**Product**
A round, suction-only robot vacuum cleaner for homes with hard floors and short carpet.

**Who wants it and why**
- A consumer brand will sell it as its entry model and have it made under contract.
- Buyers want daily dust and hair picked up without supervision.
- It is a cheap product: cost decides between options that both work.

**Volume**
- 100,000 a year.

**Size and mass**
- Body at most 320 mm across; soft parts may reach further.
- At most 85 mm high, to pass under furniture.
- At most 2.2 kg.

**Performance**
- Suction 800 Pa.
- 14.4 V supply, 18 W mean power, 0.8 hours of cleaning per charge.
- Recharges within 6 hours.
- Drives at 0.25 m/s or faster.
- Crosses door strips 5 mm high.
- Sweeps dirt from at least 25 mm beyond its own rim.
- Holds 0.2 litre of dirt.

**Behaviour**
- Notices furniture ahead at a push of 5 N or less.
- Stops at stairs.
- Obeys the brand's infrared remote from any side.

**Must fit**
- The brand's 21 V adapter, with a 5.5 × 2.1 mm barrel plug.

**Use and care**
- One run a day for two years, indoors, among dust and hair.
- Emptied without tools.
- Battery and filter changed at home with one screwdriver.
- No screws visible from above.

**Standards**
- IEC 60335-1 and 60335-2-2.

**Maker**
- A contract maker of small appliances with its own toolroom, moulding, presswork and assembly lines. Local suppliers offer machining, casting, rubber, sheet metal, springs, printing, electronics, motors and batteries.

## Design

Sizes are in mm. The origin is on the floor under the body's centre: x right, y ahead, z up.

## What the brief asks of the machine

- Energy: 18 W × 0.8 h = 14.4 Wh.
- Weight: I allow 2.0 kg, or 19.6 N. With about 80% on the drive wheels (an estimate, to be weighed), each carries 7.8 N.
- Door strip: a 60 wheel meeting a 5 step has a lever of √(30² − 25²) = 16.6, so it needs 7.8 N × 16.6 = 0.13 N m.
- Collision: 2.0 kg at 0.29 m/s carries 0.084 J. If the bumper gives 1 mm at its stops, the peak is 2 × 0.084 / 0.001 = 170 N, or 85 N on each of two. Whether the sleeves' screws and bosses stand that has to be worked out.

## Sharing out a 290 circle

The bin stands between the wheels, the battery ahead of it and the fan behind. The main board lies over the battery.

| Choice | Taken | Alternative | Why it loses |
|---|---|---|---|
| Dirt bin | Lifts out of the middle, under a lid | Drawer at the rear | It saves the lid and latch, but needs a flat duct some 80 long from the mouth. Here air rises straight from the mouth into the bin. |
| Battery | 12 AA NiMH cells, 17.3 Wh, 295 g | 4 lithium cells, about 30 Wh | Lighter, but twice the energy needed, plus protection electronics. |
| Wheel drive | Motor fore and aft, worm and one spur pair | Motor across, spur gears only | 65:1 takes three spur stages. Even in a 320 body, the 38.6 motor and an 8 pinion leave 6 beside the bin's well for case, wall and leads. |
| Wheel mounting | Sprung arm | Fixed axle | If the nozzle rests on something over 8 high, fixed wheels hang clear. The arm drops 12.5. |

## Getting over a door strip

Each wheel has a 370-size motor at 6,000 rpm. The ratio is 24 × 38/14 = 65, so the wheel turns at 92 rpm and the robot drives at 0.29 m/s.

| Axis | Needs | Has |
|---|---|---|
| Wheel on carpet | 0.15 × 19.6 N / 2 × 30 mm = 0.044 N m | 0.07 N m rated |
| Wheel on a 5 strip | 0.13 N m | 0.25 N m peak |
| Side brush | to be measured | 0.03 N m rated, 0.08 peak |
| Fan | to be measured | 5 mN m rated, 15 peak |

At peak, the final gear's teeth carry 0.25 N m / 15.2 mm = 16 N. Over a 5 face at module 0.8, with a form factor of 0.35, that is 12 MPa, against about 60 at acetal's yield. How the PA6 worm wheel wears isn't shown; it needs a life test. Each axle runs in two bronze bushes.

The gear case is itself the suspension arm. Its pivot is only 18 above the floor, so 2.3 N of traction shifts the tyre load by just 2.3 × 18/54 = 0.8 N. The spring gives 0.123 N/mm × 31.6 = 3.9 N at a lever of 81, which is 5.9 N at the tyre, or an estimated 6.9 N with the arm's own weight. That is below the wheel's share of the weight, so the arm normally rests on its upper stop. When a wheel drops, the arm trips a microswitch.

The caster leads. A cone ahead of its roller lifts it onto edges. The nozzle's front is a ramp.

## Moving dirt on 18 W

The fan takes 0.75 A × 14.4 V = 10.8 W, the wheels 4.8 W and the brushes 1.9 W. That leaves about 0.5 W for electronics.

A 54 impeller at 15,000 rpm has a tip speed of 42 m/s. With a pressure coefficient of 0.4, 1.2 × 42² × 0.4 gives about 850 Pa.

The mouth is 80 × 14, with a flexible scraper behind it. Two side brushes sweep inward. Their bristles reach 65 from axes that lie 114 from the centre, so they pass the rim by 34 at the front corners.

The bin sits on two foam gaskets, squeezed from 4 to 2.7. Two sprung catches hold it down, so the lid carries none of that force. A flap keeps dirt in when the fan stops.

The bin is 36 high. At 33 it would hold only about 0.19 litre ahead of the filter. The 3 more add (109 × 65 − 68 × 17) × 3 = 17,800 mm³ around the inlet's chimney, which makes about 0.21 litre.

## Feeling walls, stairs and the remote

The bumper slides 4 on two sleeves, and a tab holds down each end. Two sprung arms push it forward with about 1.5 N together (2 × 0.78 N × 20/16.4 × sin 52°), rising to 2.4 N at full stroke. Each arm swings a flag into a light gate on the main board, so no switch rides on the bumper.

Three infrared sensors look down near the front rim. None looks down at the rear, and backing up, a wheel is over the stair's edge before its switch trips. So the controller must back up only along the track just driven ahead, counted by the wheels' encoders; the model holds no firmware for that yet. Three more look out through the bumper's tinted strip. The remote's receiver sits under a clear lens that stands above the top, so it sees all round.

## Pieces at 100,000 a year

At 40 s a shot, 100,000 shots take 1,100 hours, so one cavity serves for each large shell.

| Pieces | Material | Process | What it asks of the shape |
|---|---|---|---|
| Chassis, housing, lid, bumper, cases, covers, bin | ABS | Injection moulding | Draft; most wall openings run out to the seam |
| Wheels, final gears, fork, catches, sleeves, bumper arms | Acetal | Injection moulding | Thin, even sections |
| Compound gears, caster roller | PA6 | Injection moulding | Worm-wheel flanks split at mid-width, to leave a plain mould |
| Impeller | PA6-GF30 | Injection moulding | Blades on one side only |
| Tyres, scraper | TPE | Injection moulding | The tyre's pockets strip off the core |
| Brush hubs | PP | Moulded over the tufts | Tufts lie in the parting |
| Button, ring, strip, lens | PC | Injection moulding | A flange or edge to gate on |
| Worms | Brass | Turning | One thread right through |
| Axles, caster stem | Stainless steel | Cold heading | Round, with one collar or head |
| Motor plates, scraper clamp | Sheet steel | Stamping | Flat |
| Gaskets, felt washers | Foam, felt | Die cutting | Flat |
| Springs | Spring steel | Coiling | Closed ends |
| Circuit boards | FR4 | Etching, soldering | Sockets at the edges |

Motors, battery, latch, switches, bushes, pins, connectors and screws are bought.

## Leads, assembly and service

Keyed plugs line three edges of the main board. The leads of the fan and the wheel motors run in forks on the wheel covers, beside the bin's well. The bumper's four leads are long enough to plug in while it stands 70 ahead of its place.

1. Build the wheel modules, bumper, bin and top as units.
2. Fit the caster, nozzle, sensors, catches, brush drives, fan and power board to the chassis.
3. Add the wheel modules with their springs and covers, the bumper arms and the main board; plug in.
4. Screw on the top from below, slide on the bumper and fit its sleeves.
5. Plug in the battery, then fit its door and the brushes.

To empty the bin, open the lid, press two catches and lift. The filter pulls out by hand. The battery door has two screws and each brush has one.

## Check against the brief

| Target | Verdict |
|---|---|
| 320 across, 85 high | Met: 291 over the bumper strip, 79 over the receiver |
| 2.2 kg | Not shown: 2.0 kg is an allowance; add up the pieces' masses, then weigh |
| 800 Pa | To be tested; 850 Pa estimated. If it falls short, the impeller must grow |
| 18 W, 0.8 h | Not shown: 0.5 W is left for electronics that may draw 3.3 V × 0.3 A = 1 W; measure every load. 14.4 Wh is 83% of a new pack |
| Charge in 6 h | Met on paper: 1.2 Ah × 1.2 for losses / 0.28 A = 5.1 h |
| 0.25 m/s | Met: 0.29 m/s at rated motor speed |
| 5 mm strip | Missed: once the caster is past the strip, the brushes' sleeves, 3 above the floor, drag on it. Also to be tested: torque suffices, but both wheels meeting it together need friction of 16.6/25 = 0.66 |
| 25 beyond the rim | Missed at the sides: 6 there, 34 at the front corners |
| 0.2 litre | Not shown: about 0.21 litre ahead of the filter, but only filled to the cover, where the flap must swing; measure it with the fan running, and enlarge the bin if need be |
| Bump at 5 N | 2.4 N plus friction from straight ahead; a push from the side must rock the bumper, to be tested |
| Stairs | To be tested ahead, and backing up with slipping wheels, when only the wheel-drop switches warn; if that fails, a rear sensor must be added |
| Remote from any side | To be tested |
| Adapter | Met: 5.5 × 2.1 jack, 21 V charger |
| Two years of daily runs | To be tested among dust and hair: 730 × 0.8 = 580 h. NiMH packs usually last about 500 cycles, not 730, so expect to change the pack once, which the brief allows at home |
| Tool-free emptying, one screwdriver, no screws on top | Met |
| IEC 60335 | To be tested; the pack has a fuse and a thermistor |
| 100,000 a year | Met for moulding, at 1,100 hours for each large shell; assembly time has to be worked out |
| Cheap | Not costed |

Three more weak spots stay open. The scraper ends 0.6 above a hard floor, so some air leaks under it; if pickup suffers, its blade must be longer. The worm wastes about half the wheel motor's power; if the wheels draw over 4.8 W, it needs a steeper lead. The arms have no upward travel; runs over strips must show whether they need some.

## What is to be done next

The model below has neither of these changes yet. Both hold up its release, because they change moulds; so does the test of backing up, for safety.

1. Raise the brush hubs by more than 5 − 3 = 2, so that their sleeves clear the strip. The room above them has to be worked out: the sleeves now pass only 0.6 under the belly, so it needs a recess that reaches nearly to the rim, and the gearmotors and their screws must rise too.
2. Lengthen the tufts until, while turning, they still reach 145 + 25 − 86 = 84 from their axes. They will then touch the tyres, the scraper and the caster and cross the ends of the mouth, so test wear, torque and pickup.

design.py (build123d, millimetres) builds the pieces and their assembly, and ends with product, the parts list, where each made piece names the folder of its shop programs. Its other words: bodies: what moves as one, the first standing still; joins: how the copies of a body hold; joints: a tree, each at 0 in the pose drawn; stops: copies that meet at the end of a range; couples: gears, screws, belts and cables; followers: pushed along until they touch; rolls: how it runs on the floor; springs: their two ends; cables: drawn only; order: each copy with the way it comes from, and how far; show: about six seconds of the product at work; along: threaded on before the wire is fixed; bends: pressed aside as the other moves; limbs: a latch, tab or flap that bends as part of its piece; yearly: how many are made in a year; spec: the ratings, loads, sizes and flows of such a product; drives: what moves each axis. Part 1 of 3:

FILE: design.py
"""Round, suction-only robot vacuum cleaner. +y is ahead, +x its right side, the floor is z = 0."""
import functools
from math import acos, asin, atan, atan2, cos, degrees, hypot, pi, radians, sin, sqrt, tan

from build123d import *


# ---- Shell
R_BODY, HEIGHT = 145, 79
R_SHOULDER, R_BEVEL, R_RIM, R_PLATE = 144.6, 138.5, 130.5, 125.5
R_CORE, R_BELLY = 137, 134  # the body inside the bumper, and its flat underside
Z_BELLY, Z_SKIRT, Z_SEAM, Z_SHOULDER, Z_DECK, Z_TOP = 10, 15, 21, 61, 65, 69
WALL, FLOOR, THIN, DRAFT, REVEAL = 2.5, 3, 1.6, 1, 0.3
Z_FLOOR, Z_CEILING, Z_SKIN = Z_BELLY + FLOOR, Z_DECK - WALL, Z_TOP - WALL
REAR_END_Y, BUMPER_END_Y, END_SLANT = 1, 10, 30  # the gap at each side, where it meets the groove
OPEN_Y, Z_SILL = 60, 16  # ahead of this the body is open behind the bumper
LID_R, LID_Y, LID_EDGE_Y, LID_GAP = 91.25, -7, 69.75, 0.5
BUTTON_Y, RING_W, RING_L, RING_WALL = 94, 21, 33, 1.4
BUTTON_PLAY, TACT_STROKE = 0.45, 0.6
BUTTON_STROKE = BUTTON_PLAY + TACT_STROKE
EYE_Y, CAP_D, LENS_D, BULGE_R, NOTCH_R = 134, 20, 19.4, 11, 16  # the receiver on the nose
Z_LENS, Z_CAP = 71.5, 76.5
STRIP_Z, STRIP_H, STRIP_END_Y, STRIP_R0, STRIP_R1 = 47.5, 10, 17, 143.7, 145.7
JACK_ANGLE, JACK_W, JACK_H, JACK_Z = -28, 16, 13.6, 28
ROCKER_ANGLE, ROCKER_W, ROCKER_H, ROCKER_Z, ROCKER_PANEL = -45.5, 23, 15.6, 28.8, 139.5
VENT_W, VENT_TOP, SLOT_L, SLOT_H, SLOT_Z, SLOT_PITCH, SLOTS = 56, 50, 42, 2.4, 27, 6, 4

# ---- Screws: 2.6 thread-forming
SCREW_D, PILOT, CLEAR, BOSS, HEAD_ROOM = 2.6, 2.1, 3, 5.8, 5.8
SHORT, LONG = 8, 12
PIN_SEAT, CASE_PIN_SEAT, PIN_L = 1.94, 1.98, 18  # for the knurled pins of 2 (roller, bin), and for the ISO 2338 pin of 2 that the gear case shuts in


def both(*spots):
    """Each spot on the right, then each on the left."""
    return [*spots, *[(-x, y) for x, y in spots]]


def polar(r, angle, about=(0, 0)):
    return about[0] + r * cos(radians(angle)), about[1] + r * sin(radians(angle))


def turned(x, y, angle, about=(0, 0)):
    return polar(y, angle + 90, polar(x, angle, about))


TOWERS, Z_TOWER = both((72, -92), (108, 40)), 44  # housing screws
PLATE_SCREWS, Z_CUP = both((55, -100), (102, 53), (50, 109)), 60
HINGE_Y, HINGE_Z, HINGE_X, NECK_W, NECK_R0, NECK_R1, PIN_D = 75.4, 64.7, 33.5, 16, 7.15, 9.6, 3
LID_SWING, LATCH_Y, LATCH_W, LATCH_L, Z_DISH = 105, -76, 10, 8, 63.5  # the dish lets the lid bend down to trip its latch

# ---- Bumper mechanism
BUMP, TONGUES, TONGUE_W, Z_TONGUE, SLEEVE_D = 4, both((34, 112)), 13, 19, 5.4
END_TAB_X, END_TAB_Y, END_TAB_W, END_TAB_PLAY = 131, 20, 10, 0.3  # a tab holds each end of the bumper down under the housing's wall
TAB_WAY_X, TAB_WAY_Y = (127.5, 140), (7.5, 42)  # its way through the chassis's wall, for the stroke and for sliding the bumper on
SKIRT_SCREWS, Z_LUG = both(polar(139.3, 68), polar(139.3, 36)), 29
LEVER_AT, Z_LEVER, LEVER_T, LEVER_PIN, NOSE_ANGLE, NOSE_R = (62, 106), 29.5, 3, 5, 52, 3
LEVER_SPRING_Y, GATE_AT, Z_LEVER_SEAT, Z_LEVER_TOP = 86, (52.5, 78), 27, 35

# ---- Wheel module, in its own frame: x ahead of the axle, y up, z outward from the worm's plane
AXLE_Y, TYRE_D, TYRE_W, TRACK, RIM_D, TREADS = -8, 60, 16, 216, 53, 24
AXLE_Z, WORM_X, ARM, PIVOT_DOWN, DROP = TYRE_D / 2, 84, 54, 12, 13  # the pivot lies low, so that traction hardly lifts the wheel
MODULE, FINAL_TEETH, PINION_TEETH, WORM_WHEEL_TEETH, SHIFT, BACKLASH = 0.8, 38, 14, 24, 0.3, 0.16
WORM_D, WORM_L, LEAD, WORM_PLAY = 7.2, 12, pi * MODULE, 0.03
GEAR_V = (WORM_D + MODULE * WORM_WHEEL_TEETH) / 2
GEAR_U = -sqrt((MODULE * (FINAL_TEETH + PINION_TEETH) / 2) ** 2 - GEAR_V**2)
WHEEL_RATIO = WORM_WHEEL_TEETH * FINAL_TEETH / PINION_TEETH
MOTOR_D, MOTOR_L, MOTOR_U, MOTOR_HOLES = 24.4, 30.8, -29, [(0, 8.5), (0, -8.5)]  # 370-size motor, with two M3 holes 17 apart
MOTOR_PLATE, MOTOR_PLATE_BORE = (10, 24, 1), 6.5
CASE_WALL, CASE_OUT, CASE_IN, CASE_R, GEAR_PIN_W, GEAR_PIN_L = 2, 14, 8, 19, -6.8, 20
CASE_SCREWS = [(8, 20.5), (-21.5, -11.5), (-46, 17.1)]
TRUNNION_D, TRUNNION_SEAT, TRUNNION_END = 6, 15.05, 18.6
SHELF_U, SHELF_V, SHELF_T, SHELF_W, SPRING_U, SPRING_PEG = 34.5, 6, 2.4, 7.5, 27, 11.3
FINGER_AT, FINGER_D = (11, 11), 3.2  # presses the drop switch
AXLE_D, AXLE_END_D, AXLE_PRESS, AXLE_W0, AXLE_W1, BUSH_D, BUSH_OUT, BUSH_IN = 5, 4.5, 0.1, -8, 30, 8, 11, -2
RIM_LUGS, LUG_H, LUG_L, LUG_W = 12, 1, 6, 4  # they key the tyre
WHEEL_W, FINAL_W0, FINAL_W1 = TRACK / 2 - WORM_X, 5.5, 10.5
PIVOT_Y, PIVOT_Z = AXLE_Y - ARM, AXLE_Z - PIVOT_DOWN
WELL_X0, WELL_X1, WELL_X2, WELL_REAR, WELL_FRONT, ARCH_R, ARCH_AHEAD, Z_ROOF = 68.5, 99.5, 118, -77.5, 30, 31.2, 1.6, 57.4
COVER_SCREWS = [(106, -46), (90, 36.6)]
DROP_SWITCH, DROP_SWITCH_X, DROP_LEVER_Z, DROP_LEVER_T, DROP_LEVER_SWING = (5.8, 12.8, 6.5), 71.9, 6.7, 0.2, 19  # D2F with a hinge lever
WHEEL_LEAD_Y, DROP_LEAD_X, CLIPS_Y, CLIP_X = -72, 72.8, (-34, 10), 65.5

# ---- Caster, brushes, battery, sensors, boards
CASTER_Y, TRAIL, ROLLER_D, ROLLER_W, CASTER_WELL, WELL_TAPER, Z_THRUST, Z_SOCKET, STEM_D = 108.5, 8, 18, 13, 35.4, 13, 27, 40, 4
BRUSH_AT, BRUSH_R, BRUSH_ARMS, BRUSH_Z, HUB_R, DROOP, TUFT_D, TUFT_ROOT, SLEEVE_R = (86, 75), 65, 3, 7.9, 10, 12, 3, 11, 21
BRUSH_POSE = {1: 100, -1: 149}
BRUSH_DRIVE_ANGLE, BRUSH_MOTOR_U, BRUSH_EARS, Z_BRUSH_DRIVE = 238.5, 27, [(-17, 0), (13.5, 18.5), (13.5, -18.5)], 16.5
PACK, BAY_Y, BAY_W, BAY_L, Z_BAY, DOOR_SCREWS = (88, 52, 29), 62.25, 90, 53.6, 41.5, both((52.5, 62))
NICHE_X, NICHE_Y, Z_NICHE, PACK_SOCKET_AT, PACK_SOCKET = -55.5, 55.5, 30, (-50.8, 43.5), (6, 9.6)
FLOOR_RIBS_Y, FLOOR_RAYS = (-7.5, -25.5, -37), [(80, 132, 1.6, -62), (85, 132, 1.6, -73), (115.2, 132, 1.6, -137), (117, 132, 1.6, -151)]
CLIFF_SENSORS = [(131, 90, 1), (127.5, 22, 1), (127.5, 158, -1)]  # radius, bearing, and the side of the screw
WALL_SENSORS, R_WALL_BOARD, HOOD_FLANGE, HOOD_NOSE = (90, 40, 140), 133.2, 139.6, (12.4, 7)  # their bearings; they ride on the bumper
HOOD_END, LEAD_GRIP = -14, 128  # a fork at the hood's end grips the lead, at this radius
IR_BOARD, IR_OPTICS, IR_PITCH, IR_SCREW, IR_WIRES, Z_CLIFF = (30, 9.6, 1.2), 11, 5.4, 14.5, -8.7, 23
MAIN_W, MAIN_Y0, MAIN_Y1, Z_MAIN, PCB = 128, 38, 106, 48.5, 1.6
MAIN_SCREWS, TACT_H = both((36, 44), (22, 83)), 4.3
POWER_U0, POWER_U1, POWER_W, POWER_SCREWS, Z_POWER = 122.5, 140.5, 25, [(136, 8.6), (136, -8.6)], JACK_Z - 6.5 - PCB
EYE_WIRES = 4.4  # the receiver's lead leaves ahead of the board's centre, and so clears the deck when the bumper is pushed in
JACK_PIN, ROCKER_SOCKET_AT, EYE_BOARD_D, EYE_BOARD_T, Z_EYE_BOARD = POWER_U1 - 12.7, (127.6, -8.6), 16.4, 1, 67.7

# ---- Air path
MOUTH_Y, MOUTH, Z_MOUTH, RAMP_Y, Z_TROUGH, THROAT, Z_PORT = 18, (80, 14), 8, 33, 14.7, (64, 12), 23
SCRAPER_Y, SCRAPER_X, SCRAPER_WING, SCRAPER_SCREWS = 7, 43, 8, both((13, 2), (39, 2))
BIN_W, BIN_Y0, BIN_Y1, Z_BIN, Z_BIN_TOP, Z_BIN_COVER, BIN_ROOM = 112, -62, 29, 25.7, 61.6, 63, 3.8
BIN_R_REAR, BIN_R_FRONT = 8, 22  # unlike corners, so that the bin goes in one way only
BIN_SINK = 0.4  # the bin can be pressed this far past its catches, into its gaskets
BIN_Y = (BIN_Y0 + BIN_Y1) / 2
Z_LUGS, BIN_LUG, BIN_LUG_T, CATCH_W, CATCH_T, CATCH_GRIP, Z_CATCH_FOOT = 51.5, 3.2, 2, 16, 2, 1.4, 19
CATCH_SCREWS = both((52, BIN_Y))
BIN_PIN, KNUCKLE_X, KNUCKLE_T, KNUCKLE_D, KNUCKLE_BORE, COVER_SWING = (BIN_Y0 - 4.2, 58.5), 28, 3, 5.2, 2.2, 110
THUMB_W, THUMB_Y, Z_THUMB, THUMB_GRIP = 17, BIN_Y1 + 4, 49, 0.9  # the cover's latch
OUTLET_Y, OUTLET, FILTER_Y, FILTER_T, Z_FLAP, FLAP_Y, GASKET_W = -53, (60, 8), -42.5, 9, 50, 25.2, 4
FAN_AT, IMPELLER_D, FAN_EYE, BLADES, Z_SCROLL, FAN_MOTOR_D, FAN_MOTOR_L, FAN_MOTOR_PITCH = (-26, -104), 54, 24, 9, 37, 36, 18, 19
FAN_SCREWS, FAN_BASE_SCREW, Z_CHANNEL = [(-60.5, -86), (18, -104)], (35, -76), 21
CHANNEL = [(36, -45, 4), (36, -64, 4), (-12, -122, 8), (-44, -122, 8), (-44, -45, 4)]

ADD, CUT, KEEP = Mode.ADD, Mode.SUBTRACT, Mode.INTERSECT
UP, DOWN = (0, 0, 1), (0, 0, -1)


# ======== Sketches and features that the pieces share
def outline(points):
    """A closed polygon; a third number rounds that corner."""
    if sum(a[0] * b[1] - a[1] * b[0] for a, b in zip(points, [*points[1:], points[0]])) < 0:
        points = points[::-1]
    with BuildSketch() as sketch:
        Polygon(*[p[:2] for p in points], align=None)
        for x, y, r in [p for p in points if len(p) > 2 and p[2]]:
            fillet(sketch.vertices().sort_by_distance((x, y, 0))[0], r)
    return sketch.face()


def rect(w, h, x=0, y=0, r=0):
    return outline([(x + i * w / 2, y + j * h / 2, r) for i, j in ((-1, -1), (1, -1), (1, 1), (-1, 1))])


def span(x0, x1, y0, y1, r=0):
    return rect(abs(x1 - x0), abs(y1 - y0), (x0 + x1) / 2, (y0 + y1) / 2, r)


def disc(d, x=0, y=0):
    return Face(Wire.make_circle(d / 2, Plane((x, y, 0))))


def link(a, b, w):
    """A bar with round ends about a and b."""
    with BuildSketch() as sketch:
        with Locations(((a[0] + b[0]) / 2, (a[1] + b[1]) / 2)):
            SlotCenterToCenter(hypot(b[0] - a[0], b[1] - a[1]), w, rotation=degrees(atan2(b[1] - a[1], b[0] - a[0])))
    return sketch.face()


def merged(*faces, less=(), within=None, corners=()):
    """The faces as one; corners: (x, y, radius) rounds the nearest corner."""
    with BuildSketch() as sketch:
        add(list(faces))
        if less:
            add(list(less), mode=CUT)
        if within:
            add(within, mode=KEEP)
        for x, y, r in corners:
            fillet(sketch.vertices().sort_by_distance((x, y, 0))[0], r)
    return sketch.face()


def grown(face, amount):
    with BuildSketch() as sketch:
        add(face)
        if amount:
            offset(amount=amount)
    return sketch.face()


def pair(*faces):
    """The faces and their mirror images on the left."""
    return [*faces, *[f.mirror(Plane.YZ) for f in faces]]


def drafted(face, z0, z1, draft=DRAFT, on=Plane.XY):
    """The face at z0, narrowing toward z1."""
    face = face if face.normal_at().Z > 0 else -face
    solid = Solid.extrude(face, Vector(0, 0, z1 - z0))
    if draft:
        sides = [f for f in solid.faces() if abs(f.normal_at().Z) < 0.5]
        solid = solid.draft(sides, Plane((0, 0, 0), z_dir=UP if z1 > z0 else DOWN), draft)
    return on.location * Pos(0, 0, z0) * solid


def pad(faces, z0, z1, draft=DRAFT, on=Plane.XY, mode=ADD):
    add([drafted(f, z0, z1, draft, on) for f in (faces if isinstance(faces, list) else [faces])], mode=mode)


def pocket(faces, z0, z1, draft=DRAFT, on=Plane.XY):
    pad(faces, z0, z1, draft, on, CUT)


def boss(spots, d, z0, z1, draft=DRAFT, on=Plane.XY):
    pad([disc(d, *at) for at in spots], z0, z1, draft, on)


def bore(spots, d, z0, z1, draft=0, on=Plane.XY):
    pocket([disc(d, *at) for at in spots], z0, z1, draft, on)


def spun(profile, at=(0, 0), on=Plane.XY, start=0, arc=360):
    """A profile of (radius, z) revolved about z."""
    return on.location * Pos(*at) * Rot(0, 0, start) * Solid.revolve(Plane.XZ * outline(profile), arc, Axis.Z)


def radial(angle):
    """x points out from the centre at this bearing."""
    return Plane.XY.rotated((0, 0, angle))


def tangent(r, angle, side=1):
    """x runs along the rim at this radius and bearing."""
    return Plane((*polar(r, angle), 0), (*polar(side, angle - 90), 0), UP)


SIDE_VIEW = Plane.YZ  # sketch (y, z), depth along +x
FRONT_VIEW = Plane.XZ  # sketch (x, z), depth along -y
CENTRE = [(0, 0)]


# ======== Shell
def half_plan(end_y, side):
    """The front (1) or rear (-1) half in plan, up to the slanted ends."""
    y = lambda x: end_y - (x - R_RIM) * tan(radians(END_SLANT))
    return outline([(160, y(160)), (120, y(120)), (-120, y(120)), (-160, y(160)), (-160, 170 * side), (160, 170 * side)])


END_WALL = WALL / cos(radians(END_SLANT))
R_WALL = R_BODY - WALL
RIM_TOP = [(R_SHOULDER, Z_SHOULDER), (R_BEVEL, Z_TOP - 0.4)]
RIM_INSIDE = [(R_SHOULDER - WALL, Z_SHOULDER - 0.9), (R_BEVEL - 1.2, Z_SKIN - 0.3)]


def ray(u0, u1, w, angle):
    return radial(angle) * span(u0, u1, -w / 2, w / 2)


def wall_notches():
    """Openings in the housing's wall, open toward the seam: jack, rocker and grille."""
    return [drafted(ray(R_CORE, 150, JACK_W, JACK_ANGLE), Z_SEAM, Z_SEAM + JACK_H),
            drafted(ray(R_CORE, 150, ROCKER_W, ROCKER_ANGLE), Z_SEAM, Z_SEAM + ROCKER_H),
            drafted(ray(R_CORE, 150, VENT_W, -90), Z_SEAM, VENT_TOP)]


def front_opening(z0, z1):
    """Its ends lean 3 degrees, since the mould shuts off there."""
    return drafted(merged(disc(2 * R_BODY), less=[disc(2 * R_RIM)], within=span(-150, 150, OPEN_Y - 5, 150)), z0, z1) & drafted(span(-160, 160, OPEN_Y, 160), z0, z1, 3)


def tab_ways():
    """Notches in the chassis's wall, on whose floors the bumper's end tabs slide; their ends lean 3 degrees, since the mould shuts off there."""
    return [drafted(face, Z_SEAM, Z_TONGUE - 0.2, 3) for face in pair(span(*TAB_WAY_X, *TAB_WAY_Y))]


def well_outline(grow=0):
    """The room for the right wheel and its arm."""
    x0, x1, x2, front, back = WELL_X0 - grow, WELL_X1 + grow, WELL_X2 + grow, AXLE_Y + ARCH_R + ARCH_AHEAD + grow, AXLE_Y - ARCH_R - grow
    return outline([(x0, WELL_REAR - grow, 2 + grow), (x1, WELL_REAR - grow, 2 + grow), (x1, back), (x2, back), (x2, front), (x1, front), (x1, WELL_FRONT + grow, 2 + grow), (x0, WELL_FRONT + grow, 2 + grow)])


def saddles(half=5.2):
    """The thick places of the well's walls that carry the trunnions."""
    return [span(x + k * 0.4, x + k * 2.9, PIVOT_Y - half, PIVOT_Y + half) for x, k in ((WELL_X0, -1), (WELL_X1, 1))]


def well_notches(side):
    """Half in the chassis and half in the wheel cover: the ways out for two leads."""
    return [drafted(disc(5, WHEEL_LEAD_Y, AXLE_Z), side * (WELL_X0 - 3), side * (WELL_X0 + 1), 0, SIDE_VIEW),
            drafted(disc(3.4, side * DROP_LEAD_X, AXLE_Z), -WELL_FRONT - 3, 1 - WELL_FRONT, 0, FRONT_VIEW)]


def dropped(u, v):
    """Where a point of the wheel's arm lies at full drop, as (y, z)."""
    return turned(u + ARM, v + PIVOT_DOWN, -DROP, (PIVOT_Y, PIVOT_Z))


DROP_STOP = dropped(SHELF_U, SHELF_V - SHELF_T)
DROP_SWITCH_Y, Z_DROP_SWITCH = dropped(*FINGER_AT)[0] - 5, dropped(*FINGER_AT)[1] - FINGER_D / 2 - DROP_LEVER_Z - DROP_LEVER_T / 2


def brush_ears(side):
    return [(side * x, y) for x, y in (turned(u, v, BRUSH_DRIVE_ANGLE, BRUSH_AT) for u, v in BRUSH_EARS)]


def bay_outline(grow=0):
    return rect(BAY_W + 2 * grow, BAY_L + 2 * grow, 0, BAY_Y, 3 + grow)


def niche_outline(grow=0, front=NICHE_Y):
    """Beside the bay, for the pack's lead and plug."""
    return span(NICHE_X - grow, 10 - BAY_W / 2, BAY_Y - BAY_L / 2 + 0.6 - grow, front + grow, 3 + grow)


def door_ears(grow=0):
    return [merged(*[link((x * 0.8, y + k * 7), (x, y), 9 + 2 * grow) for k in (-1, 1)], rect(9, 9, x * 0.8, y)) for x, y in DOOR_SCREWS]


def channel(grow=0):
    return grown(outline(CHANNEL), grow)


def scraper_band(front, back):
    """The straight band behind the mouth, its short ends turned ahead, between two distances behind the blade's edge."""
    line = lambda d: [(-SCRAPER_X - SCRAPER_WING - d * 0.71, SCRAPER_Y + SCRAPER_WING - d * 0.71), (-SCRAPER_X - d * 0.41, SCRAPER_Y - d), (SCRAPER_X + d * 0.41, SCRAPER_Y - d), (SCRAPER_X + SCRAPER_WING + d * 0.71, SCRAPER_Y + SCRAPER_WING - d * 0.71)]
    return line(front) + line(back)[::-1]


def nozzle_flange():
    left, _, _, right, *back = scraper_band(-0.5, 9.5)
    return outline([left, right, *back])


def trough(grow):
    """The nozzle, the scraper's clamp and its screws lie sunk in this."""
    return grown(merged(nozzle_flange(), span(-MOUTH[0] / 2 - THIN, MOUTH[0] / 2 + THIN, SCRAPER_Y, RAMP_Y)), grow)


def rocker_window(reach=1):
    """Cut-out 19 x 13 for a KCD1 rocker switch."""
    return drafted(rect(19.2, 12.9, 0, ROCKER_Z), ROCKER_PANEL - 2.6, ROCKER_PANEL + reach, 0, Plane((0, 0, 0), (*polar(1, ROCKER_ANGLE + 90), 0), (*polar(1, ROCKER_ANGLE), 0)))


CLIFF_SCREWS = [tuple(tangent(*s).from_local_coords((IR_SCREW, 0, 0)))[:2] for s in CLIFF_SENSORS]
POWER_SPOTS = [turned(u, v, JACK_ANGLE) for u, v in POWER_SCREWS]


@functools.cache
def make_chassis():
    rear = [(0, Z_BELLY), (R_BELLY, Z_BELLY), (R_BODY - 0.1, Z_SKIRT), (R_BODY, Z_SEAM), (0, Z_SEAM)]
    rear_room = [(0, Z_FLOOR), (R_BELLY - 0.5, Z_FLOOR), (R_WALL - 0.1, Z_SKIRT + 1.6), (R_WALL, Z_SEAM), (0, Z_SEAM)]
    front = [(0, Z_BELLY), (R_BELLY - 0.5, Z_BELLY), (R_CORE - 0.15, Z_BELLY + 3), (R_CORE, Z_SEAM), (0, Z_SEAM)]
    front_room = [(0, Z_FLOOR), (R_BELLY - 1.4, Z_FLOOR), (R_CORE - WALL - 0.15, Z_FLOOR + 1.6), (R_CORE - WALL, Z_SEAM), (0, Z_SEAM)]
    lip = [(R_WALL, Z_SEAM), (R_WALL + 1.1, Z_SEAM), (R_WALL + 1.1, Z_SEAM + 2), (R_WALL, Z_SEAM + 2)]
    caster, brushes, ears = [(0, CASTER_Y)], both(BRUSH_AT), brush_ears(1) + brush_ears(-1)
    root, well_floor = Z_FLOOR - 1, Z_BELLY + WALL
    with BuildPart() as part:
        # dish, with lips that locate the housing
        add([spun(rear) & drafted(half_plan(REAR_END_Y, -1), Z_SEAM, 5, 0.6), spun(front)])
        add([spun(rear_room) & drafted(half_plan(REAR_END_Y - END_WALL, -1), Z_SEAM, 5, 0.6), spun(front_room), front_opening(Z_SEAM, Z_SILL), *tab_ways()], mode=CUT)
        add([spun(lip, start=start, arc=arc) for start, arc in ((-23, 17), (-76, 24), (186, 70))])
        # battery bay, caster well, brush dimples and the seat of the bin's inlet
        pad(bay_outline(2), root, Z_BAY + 2)
        pad(niche_outline(2), root, Z_NICHE + 2)
        pad(door_ears(2.3), root, Z_FLOOR + 3.6)
        boss(caster, CASTER_WELL + 4, root, Z_THRUST + WALL, WELL_TAPER)
        boss(brushes, 34, root, Z_BRUSH_DRIVE, 20)
        pad(rect(MOUTH[0] + 8, MOUTH[1] + 8, 0, MOUTH_Y, 4), root, Z_PORT)
        pad(trough(2.3), root, Z_TROUGH + WALL)
        # wheel wells with the trunnions' saddles, the arms' lower stops and the seats of the drop switches
        pad(pair(well_outline(THIN + 0.3), *saddles()), root, AXLE_Z)
        pocket(pair(well_outline()), AXLE_Z, well_floor)
        x, y, (switch_w, switch_l, _) = DROP_SWITCH_X, DROP_SWITCH_Y, DROP_SWITCH
        pad(pair(span(WELL_X0 - 0.5, x + 3.1, y - 8.2, y + 8.2)), root, Z_DROP_SWITCH + 3, 0.5)
        pad(pair(rect(2 * SHELF_W, 2.4, WORM_X, DROP_STOP[0])), root, DROP_STOP[1], 0)
        # air channel from the bin to the fan
        pad(channel(), root, Z_CHANNEL)
        pocket(channel(-2), Z_CHANNEL, Z_FLOOR)
        # ribs across the floor
        ribs = [span(-WELL_X0 + 1, WELL_X0 - 1, y - 0.8, y + 0.8) for y in FLOOR_RIBS_Y] + [span(x - 0.8, x + 0.8, FLOOR_RIBS_Y[-1], FLOOR_RIBS_Y[0]) for x in (-45, 0, 45)]
        pad(ribs + [ray(*rib) for rib in FLOOR_RAYS], root, Z_FLOOR + 8, 0.6)
        pad(pair(span(CATCH_SCREWS[0][0] + 2, WELL_X0 - 1, BIN_Y - 0.8, BIN_Y + 0.8)), root, Z_CATCH_FOOT, 0.6)
        # bosses
        boss(TOWERS, 10.8, root, Z_TOWER + 1)
        boss(TONGUES, 12.4, root, Z_TONGUE - 0.2)
        boss(caster, 8.4, Z_THRUST + 1, Z_SOCKET)
        boss(both(LEVER_AT), 8, root, Z_LEVER_SEAT)
        boss(both(LEVER_AT), LEVER_PIN, Z_LEVER_SEAT, Z_LEVER_TOP + 0.3, 0.5)
        tapped = [(both(*COVER_SCREWS), AXLE_Z), (ears, Z_BRUSH_DRIVE + 3), (CLIFF_SCREWS, Z_CLIFF - THIN), (POWER_SPOTS, Z_POWER), ([*FAN_SCREWS, FAN_BASE_SCREW], Z_CHANNEL), (CATCH_SCREWS, Z_CATCH_FOOT)]
        add([drafted(disc(BOSS + 0.4, *at), root + (hypot(*at) > R_BELLY), top) for spots, top in tapped for at in spots])
        boss(DOOR_SCREWS, BOSS, root, 22)
        boss(SCRAPER_SCREWS, BOSS, root, Z_PORT)
        boss(MAIN_SCREWS, BOSS, Z_BAY + 1, Z_MAIN)
        # rocker panel with its gussets, grille stop, seats of the bumper springs
        pad(ray(ROCKER_PANEL - 2.2, ROCKER_PANEL + 0.2, 26, ROCKER_ANGLE), Z_SKIRT - 1.5, ROCKER_Z + 9, 0.5)
        pad([span(130, ROCKER_PANEL - 1, k * 11, k * 12.6) for k in (1, -1)], root + 1, ROCKER_Z + 7, 0.5, radial(ROCKER_ANGLE))
        pad(span(21, 23, -138.3, -131), Z_BELLY + 2.2, 32)
        pad(pair(*[span(BAY_W / 2 - 2, BAY_W / 2 + 6, LEVER_SPRING_Y + k * 3.5 - 0.8, LEVER_SPRING_Y + k * 3.5 + 0.8) for k in (-1, 1)]), root, Z_LEVER + 4, 0.5)
        pad(pair(span(BAY_W / 2 + 1, BAY_W / 2 + 6, LEVER_SPRING_Y - 0.8, LEVER_SPRING_Y + 0.8)), root, Z_LEVER - 1.1, 0.5)
        # rooms that open downward
        pocket(bay_outline(), Z_BELLY, Z_BAY)
        pocket(niche_outline(), Z_BELLY, Z_NICHE)
        pocket(merged(door_ears(0.3)[1], span(NICHE_X + 0.6, -BAY_W / 2, NICHE_Y - 4, BAY_Y)), Z_BELLY, Z_BELLY + 4.4)
        pocket(door_ears(0.3)[0], Z_BELLY, Z_BELLY + 4.4)
        bore(caster, CASTER_WELL, Z_BELLY, Z_THRUST, WELL_TAPER)
        bore(brushes, 30, Z_BELLY, Z_BRUSH_DRIVE - WALL, 20)
        pocket(rect(MOUTH[0] + 3.8, MOUTH[1] + 3.8, 0, MOUTH_Y, 2), Z_BELLY, Z_PORT - 2)
        pocket(trough(0.4), Z_BELLY, Z_TROUGH)
        bore(TOWERS, 7.2, Z_BELLY, Z_TOWER - WALL, DRAFT)
        bore(TONGUES, 9.4, Z_BELLY, Z_SILL, DRAFT)
        bore(both(LEVER_AT), 4.4, Z_BELLY, Z_LEVER_SEAT - 2, DRAFT)
        # openings
        wheel = outline([(75.2, -51), (93, -51), (93, -38), (WELL_X2 - 1, -38), (WELL_X2 - 1, 24), (WELL_X1 - 0.6, 24), (WELL_X1 - 0.6, 13.5), (75.2, 13.5)])
        pocket(pair(wheel), Z_BELLY, Z_FLOOR, 0)
        pocket(rect(*THROAT, 0, MOUTH_Y, 2), Z_PORT - 2, Z_PORT, 0)
        add([drafted(rect(13.3, 6.7, r=1), Z_BELLY, Z_SEAM, -0.5, tangent(*s)) for s in CLIFF_SENSORS] + [rocker_window()], mode=CUT)
        pocket(rect(PACK_SOCKET[0] + 0.2, PACK_SOCKET[1] + 0.2, *PACK_SOCKET_AT), Z_NICHE, Z_NICHE + 2, 0)
        pocket(pair(span(x - switch_w / 2 - 0.1, x + 4, y - switch_l / 2 - 0.1, y + switch_l / 2 + 0.1)), Z_DROP_SWITCH, Z_DROP_SWITCH + 3, 0)
        pocket(pair(span(x - 1.5, x + 1.5, y - 9, y + 9)), Z_DROP_SWITCH + 3, well_floor, 0.5)  # for its terminals and lead
        add(well_notches(1) + well_notches(-1), mode=CUT)
        r = TRUNNION_D / 2 + 0.125
        slot = merged(disc(2 * r, PIVOT_Y, PIVOT_Z), outline([(PIVOT_Y - r, PIVOT_Z), (PIVOT_Y + r, PIVOT_Z), (PIVOT_Y + r + 0.15, AXLE_Z), (PIVOT_Y - r - 0.15, AXLE_Z)]))
        add([drafted(slot, side * (WELL_X0 - 4), side * (WELL_X1 + 4), 0, SIDE_VIEW) for side in (1, -1)], mode=CUT)
        # holes
        bore(TOWERS, CLEAR, Z_TOWER - WALL, Z_TOWER)
        bore(TOWERS, 6.2, Z_TOWER, Z_TOWER + 1)
        bore(TONGUES, SLEEVE_D + 0.2, Z_SILL, Z_TONGUE)
        bore(brushes, 9, Z_BRUSH_DRIVE - WALL, Z_BRUSH_DRIVE)
        bore(caster, STEM_D + 0.2, Z_THRUST, Z_SOCKET)
        add([drafted(disc(PILOT + 0.04, *at), top, root - 0.3 + 1.1 * (hypot(*at) > R_BELLY), 0.55) for spots, top in tapped for at in spots], mode=CUT)
        bore(SCRAPER_SCREWS, PILOT, Z_TROUGH, Z_PORT)
        bore(DOOR_SCREWS, PILOT, Z_BELLY + 4.4, 22)
        bore(MAIN_SCREWS, PILOT, Z_BAY, Z_MAIN)
        bore(both(LEVER_AT), PILOT, Z_LEVER_SEAT - 2, Z_LEVER_TOP + 1)
    return part.part


def bin_corners(grow=0):
    x, y0, y1 = BIN_W / 2 + grow, BIN_Y0 - grow, BIN_Y1 + grow
    return [(-x, y0, BIN_R_REAR + grow), (x, y0, BIN_R_REAR + grow), (x, y1, BIN_R_FRONT + grow), (-x, y1, BIN_R_FRONT + grow)]


def bin_outline(grow=0):
    return outline(bin_corners(grow))


def well_of_bin(grow=0):
    wider = BIN_ROOM - 2.2
    return outline([(x + wider * x / abs(x), y, r + wider * (y > 0)) for x, y, r in bin_corners(2.2 + grow)])


def bin_bays(grow=0):
    """Beside the well: for the bin's two hinges, and for its latch."""
    return [*pair(span(KNUCKLE_X - 1.5 - grow, KNUCKLE_X + PIN_L + 1.5 + grow, BIN_PIN[0] - 9 - grow, BIN_Y0 - (3 if grow else 0), 1)),
            span(-THUMB_W / 2 - 2.5 - grow, THUMB_W / 2 + 2.5 + grow, BIN_Y1 + (3 if grow else 0), THUMB_Y + 2 + grow, 1)]


def catch_windows():
    """Through deck, wall and floor of the well; their sides lean 3 degrees, since the mould shuts off there."""
    return [drafted(f, Z_DECK, Z_PORT, 3) for f in pair(span(BIN_W / 2 - 1, WELL_X0 + 1, BIN_Y - CATCH_W / 2 - 2.6, BIN_Y + CATCH_W / 2 + 2.6))]


def button_outline(grow=0):
    return link((0, BUTTON_Y - (RING_L - RING_W) / 2), (0, BUTTON_Y + (RING_L - RING_W) / 2), RING_W + 2 * grow)


def port_outline(size, y, grow=0):
    return rect(size[0] + 2 * grow, size[1] + 2 * grow, 0, y, 2 + grow)


def lid_outline(grow=0):
    return merged(disc(2 * (LID_R + grow), 0, LID_Y), less=[span(-100, 100, LID_EDGE_Y + grow, 120)], corners=[(k * 50, LID_EDGE_Y, 2 + grow) for k in (1, -1)])


def dish_outline(grow=0):
    return merged(disc(2 * (LID_R + LID_GAP + grow), 0, LID_Y), within=span(-63 - grow, 63 + grow, -110, BIN_Y0 + BIN_R_REAR + grow))


Z_TRAY, BUTTON_FLANGE, LAMPS, HOUSING_GATE = 60.5, 1.2, both((6.3, BUTTON_Y - 6.5)), (22, -14.5)


@functools.cache
def make_upper_housing():
    rear = [(0, Z_SEAM), (R_BODY - REVEAL, Z_SEAM), (R_BODY, Z_SEAM + REVEAL), *RIM_TOP, (R_RIM + 0.1, Z_TOP, 1), (R_RIM - 0.1, Z_DECK), (0, Z_DECK)]
    rear_room = [(0, Z_SEAM), (R_WALL + 1.3, Z_SEAM), (R_WALL + 1.3, Z_SEAM + 2.2), (R_WALL, Z_SEAM + 2.2), *RIM_INSIDE, (R_RIM + WALL, Z_SKIN), (R_RIM + WALL - 0.2, Z_CEILING), (0, Z_CEILING)]
    core = [(0, Z_SEAM), (R_CORE, Z_SEAM), (R_CORE - 0.4, Z_SHOULDER - 0.5), (R_CORE - 3.7, Z_DECK), (0, Z_DECK)]
    core_room = [(0, Z_SEAM), (R_CORE - WALL, Z_SEAM), (R_CORE - WALL - 0.4, Z_SHOULDER - 1.4), (R_CORE - 5, Z_CEILING), (0, Z_CEILING)]
    root, hinge, well_floor = Z_CEILING + 0.5, HINGE_X + NECK_W + 0.3, Z_BIN - BIN_SINK
    with BuildPart() as part:
        # rear wall with its rim, deck, and the inner wall that the bumper's ends overlap
        add([spun(rear) & drafted(half_plan(REAR_END_Y + 0.4, -1), Z_SEAM, Z_TOP + 1, 0.55), spun(core)])
        add([spun(rear_room) & drafted(half_plan(REAR_END_Y + 0.4 - END_WALL, -1), Z_SEAM, Z_TOP + 1, 0.55), spun(core_room)], mode=CUT)
        add([*wall_notches(), front_opening(Z_SEAM, Z_CEILING)], mode=CUT)
        # well of the bin, dish of the latch, tray of the button, cups, bosses, the grille's stops and the bumper's skids
        pad(dish_outline(WALL), root, Z_DISH - WALL)
        pad(pair(span(VENT_W / 2 - 0.5, VENT_W / 2 + 2.3, -136.7, -132)), root, VENT_TOP - 5)
        boss(both(polar(R_RIM + 1.5, 15)), 2.4, Z_DECK, Z_SKIN - 0.6)
        pad(well_of_bin(WALL), root, Z_PORT + 0.6)
        bay_floors = (Z_LUGS - 0.6, Z_LUGS - 0.6, Z_THUMB - 0.6)
        add([drafted(bay, root, z - THIN) for bay, z in zip(bin_bays(THIN), bay_floors)])
        pad(button_outline(2), root, Z_TRAY - 1.5)
        boss([HOUSING_GATE], 6, Z_BIN - 1, Z_SEAM, 2)
        boss(PLATE_SCREWS, 10, root, Z_CUP - 2)
        boss(TOWERS, 6.5, root, Z_TOWER)
        boss(TONGUES, 8, root, Z_SEAM + 0.3)
        seats = pair(span(hinge, hinge + 4.4, HINGE_Y - 3.6, HINGE_Y + 3.6))
        pad(seats, root, HINGE_Z - 3.4, 0)
        pad(seats, Z_DECK, Z_SKIN - 0.1, 0)
        pocket(well_of_bin(), Z_DECK, well_floor)
        add([drafted(bay, Z_DECK, z) for bay, z in zip(bin_bays(), bay_floors)] + catch_windows(), mode=CUT)
        pocket([port_outline(THROAT, MOUTH_Y, GASKET_W + 0.4), port_outline(OUTLET, OUTLET_Y, GASKET_W + 0.4)], Z_PORT, Z_BIN, 0)
        bore([(0, BIN_Y)], 10, well_floor, well_floor - 0.5, 20)  # clears the bin's gate
        pocket(dish_outline(), Z_DECK, Z_DISH)
        pocket(button_outline(), Z_DECK, Z_TRAY)
        pad([rect(2.4, 3.6, 0, BUTTON_Y + k * (RING_L / 2 - 1.1)) for k in (1, -1)], Z_TRAY, Z_DECK - BUTTON_FLANGE - BUTTON_STROKE)  # the button's stops
        bore([(0, BUTTON_Y)], 4.2, Z_TRAY - 2, Z_TRAY)
        bore(LAMPS, 4, Z_TRAY - 2, Z_TRAY)
        bore(PLATE_SCREWS, 6.4, Z_DECK, Z_CUP, DRAFT)
        bore(PLATE_SCREWS, CLEAR, Z_CUP - 2, Z_CUP)
        bore(TOWERS, 3.4, Z_DECK, Z_TOWER + 11, DRAFT)
        bore(TOWERS, PILOT, Z_TOWER, Z_TOWER + 11)
        bore(TONGUES, 4.6, Z_DECK, Z_SEAM + 9, DRAFT)
        bore(TONGUES, PILOT, Z_SEAM, Z_SEAM + 9)
        # windows for the wheel arches, the lid's necks, the latch and the receiver's lead; the lid's saddles
        pocket([*pair(span(WELL_X1 - 4.5, WELL_X2 + 2.6, AXLE_Y - 16.5, AXLE_Y + 16.5 + ARCH_AHEAD, 2), span(HINGE_X - 0.5, hinge, HINGE_Y - 11, HINGE_Y + 6)),
                rect(12, 20, 0, EYE_Y + 2, 3)], Z_CEILING, Z_DECK, 0)
        pocket(rect(LATCH_W, LATCH_L, 0, LATCH_Y), Z_DISH - WALL, Z_DISH, 0)
        for side in (1, -1):
            pocket(link((HINGE_Y, HINGE_Z), (HINGE_Y, Z_TOP), PIN_D + 0.2), side * (hinge - 0.2), side * (hinge + 5.2), 0, SIDE_VIEW)
    return part.part


def notched_disc(r, notch, blend):
    """A disc with a round notch about the receiver, blended at both corners."""
    y = (EYE_Y**2 + (r - blend) ** 2 - (notch + blend) ** 2) / (2 * EYE_Y)
    centre = Vector(sqrt((r - blend) ** 2 - y**2), y)
    on_rim, on_notch = centre * (r / (r - blend)), centre + (Vector(0, EYE_Y) - centre).normalized() * blend
    right = [on_rim, centre + (on_rim + on_notch - centre * 2).normalized() * blend, on_notch]
    left = [Vector(-p.X, p.Y) for p in right]
    arcs = [(left[0], (-r, 0), (0, -r)), ((0, -r), (r, 0), on_rim), right, (on_notch, (0, EYE_Y - notch), left[2]), left[::-1]]
    return Face(Wire([Edge.make_three_point_arc(*arc) for arc in arcs]))


def plate_outline(grow=0):
    return notched_disc(R_PLATE + grow, NOTCH_R - grow, 6 + grow)


@functools.cache
def make_top_plate():
    with BuildPart() as part:
        pad(plate_outline(), Z_DECK, Z_TOP)
        fillet(part.edges().group_by(Axis.Z)[-1], 0.7)
        pocket(plate_outline(-1.8), Z_DECK, Z_SKIN, 0)
        pocket([lid_outline(LID_GAP), button_outline(0.15)], Z_SKIN, Z_TOP, 0)
        boss(PLATE_SCREWS, 5.6, Z_SKIN, Z_CUP)
        bore(PLATE_SCREWS, PILOT, Z_CUP, Z_SKIN + 0.5)
    return part.part


Z_STRIKER, Z_JAWS, Z_LID_EDGE = 59, 47, Z_TOP - 0.4


def goose_neck():
    """The lid's hinge arm, about its pin."""
    hub = (HINGE_Y, HINGE_Z)
    fan = outline([hub, *[polar(20, a, hub) for a in (160, 225, 290)]])
    band = merged(disc(2 * NECK_R1, *hub), less=[disc(2 * NECK_R0, *hub)], within=fan)
    return merged(band, link(hub, polar((NECK_R0 + NECK_R1) / 2, 290, hub), 2.4), disc(PIN_D + 0.4, *hub))


@functools.cache
def make_lid():
    with BuildPart() as part:
        pad(lid_outline(), Z_LID_EDGE, Z_TOP, 10)
        pad(lid_outline(), Z_LID_EDGE, Z_SKIN, 28)
        # a square land for the gate, ribs, striker and hinge arms
        pad(merged(lid_outline(), within=rect(12, 8, 0, LID_Y - LID_R)), Z_LID_EDGE, Z_SKIN)
        pad([*pair(span(39.4, 40.6, BIN_Y, 56)), rect(80, 1.2, 0, BIN_Y1 - 2.6)], Z_SKIN, Z_DECK + 0.6, 0)
        add(spun([(0, Z_STRIKER), (0.8, Z_STRIKER), (1.6, Z_STRIKER + 1.6), (1.4, Z_STRIKER + 2.2), (1.5, Z_STRIKER + 4.3), (2.1, Z_SKIN), (0, Z_SKIN)], (0, LATCH_Y)))
        for side in (1, -1):
            pad(goose_neck(), side * HINGE_X, side * (HINGE_X + NECK_W), 0.5, SIDE_VIEW)
            boss([(HINGE_Y, HINGE_Z)], PIN_D, side * (HINGE_X + NECK_W), side * (HINGE_X + NECK_W + 4.6), 0.5, SIDE_VIEW)
    return part.part


def make_light_ring():
    with BuildPart() as part:
        pad(button_outline(), Z_DECK, Z_TOP - 0.2)
        pad(button_outline(2), Z_DECK, Z_SKIN, 0)  # flange
        pocket(button_outline(-RING_WALL), Z_DECK, Z_TOP, 0.5)
    return part.part


Z_TACT = Z_MAIN + PCB + TACT_H


def make_button():
    with BuildPart() as part:
        pad(button_outline(-RING_WALL - 0.2), Z_DECK, Z_TOP)
        fillet(part.edges().group_by(Axis.Z)[-1], 0.6)
        pad(button_outline(-0.4), Z_DECK, Z_DECK - BUTTON_FLANGE, 0)  # flange and stem
        pocket(button_outline(-RING_WALL - 1.6), Z_DECK - BUTTON_FLANGE, Z_TOP - 1.8)
        pad(merged(rect(3.7, 1.25, 0, BUTTON_Y), rect(1.25, 3.7, 0, BUTTON_Y)), Z_TOP - 1.8, Z_TACT + BUTTON_PLAY, 0.55)
    return part.part


def make_vent_grille():
    behind = [(R_WALL - 2.2, Z_SEAM), (R_WALL - 0.5, Z_SEAM), (R_WALL - 0.5, VENT_TOP + 2), (R_WALL - 2.2, VENT_TOP + 2)]
    face = [(R_WALL - 1, Z_SEAM), (R_BODY, Z_SEAM), (R_BODY - 0.3, VENT_TOP), (R_WALL - 1, VENT_TOP)]
    slots = [link((-SLOT_L / 2 + SLOT_H / 2, z), (SLOT_L / 2 - SLOT_H / 2, z), SLOT_H) for z in (SLOT_Z + k * SLOT_PITCH for k in range(SLOTS))]
    w = VENT_W / 2 - REVEAL
    with BuildPart() as part:
        add(spun(face, start=250, arc=40) & drafted(outline([(-w, Z_SEAM), (w, Z_SEAM), (w - 0.5, VENT_TOP - REVEAL), (0.5 - w, VENT_TOP - REVEAL)]), 138, 147, 0.6, FRONT_VIEW))
        add(spun(behind, start=250, arc=40) & drafted(span(-w - 3, w + 3, Z_SEAM, VENT_TOP + 2), 130, 147, 0, FRONT_VIEW))  # flange
        add(spun([(R_WALL - 3, Z_SEAM + 2), (R_WALL, Z_SEAM + 2), (R_WALL, VENT_TOP - 2), (R_WALL - 3, VENT_TOP - 2)], start=250, arc=40) & drafted(span(2 - w, w - 2, Z_SEAM + 2.2, VENT_TOP - 2.2), 135, 147, 1, FRONT_VIEW), mode=CUT)
        pocket(slots, 146, 138, 1, FRONT_VIEW)
    return part.part


# ======== Bumper
def strip_side_view(grow, flare=0):
    r, y = STRIP_H / 2 + grow, STRIP_END_Y + STRIP_H / 2
    rise = r + flare * 140
    return merged(disc(2 * r, y, STRIP_Z), outline([(y, STRIP_Z - r), (y + 140, STRIP_Z - rise), (y + 140, STRIP_Z + rise), (y, STRIP_Z + r)]))


def sensor_windows():
    """Holes behind the strip for the noses of the hoods, drawn straight ahead."""
    spots = [(*polar(R_WALL + 0.4, angle), HOOD_NOSE[0] * sin(radians(angle)) + 1.6 * abs(cos(radians(angle)))) for angle in WALL_SENSORS]
    return [drafted(rect(w + 0.9, HOOD_NOSE[1] + 0.8, x, STRIP_Z), -y - 12, -y + 10, 0.8, FRONT_VIEW) for x, y, w in spots]


def skirt_lugs(grow=0):
    return [link(at, polar(R_WALL - 1.4, degrees(atan2(at[1], at[0]))), BOSS + 2 * grow) for at in SKIRT_SCREWS]


def bumper_room():
    room = [(0, Z_SEAM), (R_WALL, Z_SEAM), *RIM_INSIDE, (R_RIM - 10, Z_SKIN + 0.2), (0, Z_SKIN + 0.2)]
    past_ends = [(0, Z_SEAM), (R_CORE + 2.4, Z_SEAM), (R_CORE + 2, Z_SHOULDER), (R_CORE - 2, Z_SKIN - 0.6), (R_RIM - 10, Z_SKIN), (0, Z_SKIN)]
    return (spun(room, start=-90) & drafted(half_plan(BUMPER_END_Y - 0.4 + END_WALL, 1), Z_SEAM, Z_TOP + 1, 0.55)) + spun(past_ends, start=-90)


@functools.cache
def make_bumper():
    outside = [(0, Z_SEAM), (R_BODY - REVEAL, Z_SEAM), (R_BODY, Z_SEAM + REVEAL), *RIM_TOP, (R_RIM - 1, Z_TOP), (0, Z_TOP)]
    inner_edge = notched_disc(R_RIM, BULGE_R, 6)
    turret = [(0, Z_SHOULDER - 1), (10.4, Z_SHOULDER - 1), (10.25, Z_TOP - 0.6), (LENS_D / 2, Z_TOP + 1, 4), (LENS_D / 2 - 0.05, Z_LENS), (0, Z_LENS)]
    h = STRIP_H / 2 + 0.15
    recess = [(STRIP_R0, STRIP_Z - h + 0.1), (R_BODY + 1, STRIP_Z - h - 0.5), (R_BODY + 1, STRIP_Z + h + 0.5), (STRIP_R0, STRIP_Z + h - 0.1)]
    with BuildPart() as part:
        add(spun(outside, start=-30, arc=240) & drafted(half_plan(BUMPER_END_Y - 0.4, 1), Z_SEAM, Z_TOP + 1, 0.55))
        add(spun(turret, (0, EYE_Y)))
        add(bumper_room(), mode=CUT)
        pocket(inner_edge, Z_TOP + 0.1, Z_SKIN - 1, 12)
        add([spun(recess, arc=180) & drafted(strip_side_view(0.6, 0.1), -150, 150, 0, SIDE_VIEW), *sensor_windows()], mode=CUT)
        # seat of the receiver's board, and lugs for the lower cover
        bore([(0, EYE_Y)], 15, Z_SHOULDER - 2, Z_SKIN + 0.15, DRAFT)
        bore([(0, EYE_Y)], 12, Z_SKIN, Z_TOP)
        bore([(0, EYE_Y)], EYE_BOARD_D + 0.4, Z_EYE_BOARD, Z_LENS)
        pad(rect(1.6, 1.8, 0, EYE_Y + EYE_BOARD_D / 2), Z_EYE_BOARD - 0.2, Z_EYE_BOARD + 0.9, 0)  # key
        pad(skirt_lugs(), Z_LUG, Z_SEAM)
        bore(SKIRT_SCREWS, PILOT, Z_SEAM, Z_LUG)
    return part.part


def make_bumper_strip():
    h = STRIP_H / 2
    section = [(STRIP_R0, STRIP_Z), (STRIP_R0 + 0.06, STRIP_Z - h - 0.2), (STRIP_R1 - 0.2, STRIP_Z - h - 0.2), (STRIP_R1, STRIP_Z), (STRIP_R1 - 0.2, STRIP_Z + h + 0.2), (STRIP_R0 + 0.06, STRIP_Z + h + 0.2)]
    with BuildPart() as part:
        add(spun(section, arc=180))
        pad(strip_side_view(0), -150, 150, 0, SIDE_VIEW, KEEP)
    return part.part


def end_tab_blanks():
    """Up to the seam; their sides lean 3 degrees, since the mould shuts off there."""
    return [drafted(face, Z_SEAM, Z_TONGUE, 3) for face in pair(span(END_TAB_X, R_WALL - 1.5, END_TAB_Y - END_TAB_W / 2, END_TAB_Y + END_TAB_W / 2))]

@functools.cache
def make_bumper_lower_cover():
    section = [(R_WALL + 0.1, Z_SKIRT), (R_BODY - 0.1, Z_SKIRT), (R_BODY, Z_SEAM), (R_WALL - 1.5, Z_SEAM), (R_WALL - 1.5, Z_TONGUE), (R_WALL, Z_TONGUE)]
    lip = [(R_WALL - 1.5, Z_SEAM), (R_WALL - 0.2, Z_SEAM), (R_WALL - 0.2, Z_SEAM + 1.5), (R_WALL - 1.5, Z_SEAM + 1.5)]
    top = Z_SEAM - END_TAB_PLAY
    tab = outline([(END_TAB_X, Z_TONGUE + 0.5), (END_TAB_X + 1, Z_TONGUE), (R_WALL, Z_TONGUE), (R_WALL, top), (END_TAB_X + 1, top), (END_TAB_X, top - 0.5)])  # with a lead-in at its tip
    with BuildPart() as part:
        add(spun(section, start=-30, arc=240) & drafted(half_plan(BUMPER_END_Y - 0.4, 1), Z_SEAM, 10, 0.6))
        # end tabs, lip, screw pads and the two slotted tongues
        add([blank & drafted(face, 0, -OPEN_Y, 0, FRONT_VIEW) for blank, face in zip(end_tab_blanks(), pair(tab))])
        add([spun(lip, start=start, arc=arc) for start, arc in ((5, 28), (39, 26), (71, 38), (115, 26), (147, 28))])
        tongues = [merged(link((x, y), (x, 160), TONGUE_W), within=disc(2 * R_WALL)) for x, y in TONGUES]
        pad(tongues + [merged(lug, within=disc(2 * R_WALL)) for lug in skirt_lugs(0.4)], Z_TONGUE, Z_SEAM, 0)
        pocket([link((x, y + 0.15), (x, y + BUMP - 0.15), SLEEVE_D + 0.3) for x, y in TONGUES], Z_TONGUE, Z_SEAM, 0)
        bore(SKIRT_SCREWS, CLEAR, Z_TONGUE, Z_SEAM)
    return part.part


Z_DIMPLE, LENS_SPIGOT = 73.8, 7


def make_receiver_lens():
    """Light from any side meets the polished 45 degree dimple, and is totally reflected down onto the receiver."""
    r, seat, spigot = EYE_BOARD_D / 2 + 0.15, Z_EYE_BOARD + EYE_BOARD_T, Z_CAP + 0.7
    with BuildPart() as part:
        add(spun([(7.3, seat), (r - 0.05, seat), (r, Z_LENS), (LENS_D / 2, Z_LENS), (LENS_D / 2 - 0.1, Z_CAP), (LENS_SPIGOT, Z_CAP), (LENS_SPIGOT, spigot), (LENS_SPIGOT - 1, spigot),
                  (LENS_SPIGOT - 1, Z_CAP), (Z_CAP - Z_DIMPLE, Z_CAP), (0, Z_DIMPLE), (0, Z_DIMPLE - 0.8), (7.2, Z_DIMPLE - 0.8)]))
    return part.part


def make_receiver_cap():
    r = CAP_D / 2
    with BuildPart() as part:
        add(spun([(0, HEIGHT), (r, HEIGHT, 0.5), (r, Z_CAP), (LENS_SPIGOT + 0.05, Z_CAP), (LENS_SPIGOT + 0.05, Z_CAP + 0.8), (0, Z_CAP + 0.8)]))
    return part.part


def make_wall_sensor_hood():
    """As it stands at the nose. Emitter and receiver each have a black tunnel that reaches the strip."""
    (w, h), board, flange = HOOD_NOSE, -R_WALL_BOARD, -HOOD_FLANGE
    screw = [(IR_SCREW, STRIP_Z)]
    with BuildPart() as part:
        add(drafted(span(HOOD_END, IR_SCREW + 3.5, STRIP_Z - 6, STRIP_Z + 6, 1), flange, -R_BODY, 0, FRONT_VIEW) & bumper_room())
        add(drafted(rect(w, h, 0, STRIP_Z), flange, -R_BODY, 0, FRONT_VIEW) & drafted(disc(2 * STRIP_R0 - 0.1), Z_SEAM, Z_TOP, 0))
        pad(rect(w, h, 0, STRIP_Z), flange, board, 0.6, FRONT_VIEW)
        boss(screw, BOSS, flange, board, 0.6, FRONT_VIEW)
        pad(rect(1.7, 6, HOOD_END + 1.4, STRIP_Z), flange, 2 - LEAD_GRIP, 0.6, FRONT_VIEW)
        pocket(rect(3, 1.95, HOOD_END + 1.4, STRIP_Z), 2 - LEAD_GRIP, -1.2 - LEAD_GRIP, 0.6, FRONT_VIEW)
        pocket(pair(span(0.6, 5.1, STRIP_Z - 2.4, STRIP_Z + 2.4)), board, -R_BODY, 0.6, FRONT_VIEW)
        bore(screw, PILOT + 0.06, board, -R_BODY, 0.5, FRONT_VIEW)
    return part.part


def make_bumper_sleeve():
    with BuildPart() as part:
        add(spun([(CLEAR / 2, Z_SILL - 1.5), (4, Z_SILL - 1.5), (4, Z_SILL), (SLEEVE_D / 2, Z_SILL), (SLEEVE_D / 2, Z_SEAM), (SLEEVE_D / 2 - 0.3, Z_SEAM + 0.3), (CLEAR / 2, Z_SEAM + 0.3)]))
    return part.part


NOSE_AT, FLAG_W, FLAG_X, FLAG_Y = polar(R_WALL - 0.14 - NOSE_R, NOSE_ANGLE), 7, GATE_AT[0] + 1.8, GATE_AT[1] - 0.9


def make_right_bumper_arm():
    (x, y), top = LEVER_AT, Z_LEVER + LEVER_T
    with BuildPart() as part:
        pad(merged(link(LEVER_AT, NOSE_AT, 2 * NOSE_R), span(x - 2, x + 2, FLAG_Y - 1.5, y), span(FLAG_X, x, FLAG_Y - 1.5, FLAG_Y + 1.5),
                   span(x - 4.5, x, LEVER_SPRING_Y - 1.35, LEVER_SPRING_Y + 1.35)), Z_LEVER, top, 0)
        boss([LEVER_AT], 9, Z_LEVER, Z_LEVER_TOP)
        boss([LEVER_AT], 9, Z_LEVER, Z_LEVER_SEAT, 0)
        pad(span(FLAG_X, FLAG_X + FLAG_W, FLAG_Y - 0.7, FLAG_Y + 0.7), top, Z_MAIN - 5.5, 0.6)  # flag for the light gate
        bore([LEVER_AT], LEVER_PIN + 0.25, Z_LEVER_SEAT, Z_LEVER_TOP, 0.5)
    return part.part


def make_left_bumper_arm():
    with BuildPart() as part:
        mirror(make_right_bumper_arm(), Plane.YZ)
    return part.part


# ======== Wheel module, all
def involute(teeth, shift=0, backlash=BACKLASH, skew=0):
    """A 20 degree spur gear with a tooth on +x. skew turns one flank of each tooth toward the other, by so many degrees."""
    pitch = MODULE * teeth / 2
    base, tip, root = pitch * cos(radians(20)), pitch + MODULE * (1 + shift), pitch - MODULE * (1.25 - shift)
    inv = lambda r: tan(acos(min(base / r, 1))) - acos(min(base / r, 1))
    half = lambda r: degrees((LEAD / 2 + 2 * shift * MODULE * tan(radians(20)) - backlash / 2) / (2 * pitch) + inv(pitch) - inv(r))
    side = lambda way, r: way * half(r) + skew * (way * skew < 0)
    low, step = max(base, root), 360 / teeth
    flank = [low, (low + tip) / 2, tip]
    edges = []
    for a in (k * step for k in range(teeth)):
        for way in (-1, 1):
            edges.append(Edge.make_three_point_arc(*[polar(r, a + side(way, r)) for r in flank]))
            if low > root + 0.01:
                edges.append(Edge.make_line(polar(root, a + side(way, low)), polar(low, a + side(way, low))))
        edges.append(Edge.make_line(polar(tip, a + side(-1, tip)), polar(tip, a + side(1, tip))))
        edges.append(Edge.make_line(polar(root, a + side(1, low)), polar(root, a + step + side(-1, low))))
    return Face(Wire(edges))


MESH = degrees(atan2(GEAR_V, GEAR_U))  # bearing of the compound gear from the axle
FINAL_GATE, COLLAR = (7.5, 0), (7, BUSH_IN + 0.2, BUSH_IN + 1.4)  # the axle's collar: across, from, to


def make_final_gear():
    r, seat, hub = AXLE_D / 2, (AXLE_D - AXLE_PRESS) / 2, COLLAR[2]
    with BuildPart() as part:
        pad(involute(FINAL_TEETH, -SHIFT), FINAL_W0, FINAL_W1, 0)
        bore(CENTRE, 24, FINAL_W0, FINAL_W0 + 2.6)
        boss(CENTRE, 9.2, FINAL_W0 + 2.6, hub)
        boss(CENTRE, 9, FINAL_W1, BUSH_OUT - 0.2, 0)
        boss([FINAL_GATE], 3, FINAL_W1, BUSH_OUT - 0.2, 0)  # land for the gate, clear of the bush
        add(spun([(0, hub), (r + 0.4, hub), (r + 0.15, hub + 0.6), (r + 0.08, FINAL_W0 - 2), (seat, FINAL_W0 - 1.5), (seat, BUSH_OUT), (0, BUSH_OUT)]), mode=CUT)
    return part.part


WORM_FACE = 2  # half the worm wheel's width
HELIX_TURN = degrees(WORM_FACE * MODULE / WORM_D / (MODULE * WORM_WHEEL_TEETH / 2))


def make_compound_gear():
    with BuildPart() as part:
        # Each flank of the worm wheel follows the worm's lead over half its width, so that it leaves a plain mould
        middle = involute(WORM_WHEEL_TEETH).outer_wire()
        add([Solid.make_loft([middle, Pos(0, 0, k * WORM_FACE) * involute(WORM_WHEEL_TEETH, skew=k * HELIX_TURN).outer_wire()], ruled=True) for k in (1, -1)])
        boss(CENTRE, 13.6, 2, 4)
        pad(involute(PINION_TEETH, SHIFT), 4, 11.4, 0)
        boss(CENTRE, 5, 11.4, 11.7, 0)
        add(spun([(2.6, -2), (6, -2), (5.8, 1.4), (2.8, 1.4)]), mode=CUT)
        bore(CENTRE, 2.18, -2, 12)
    return part.part
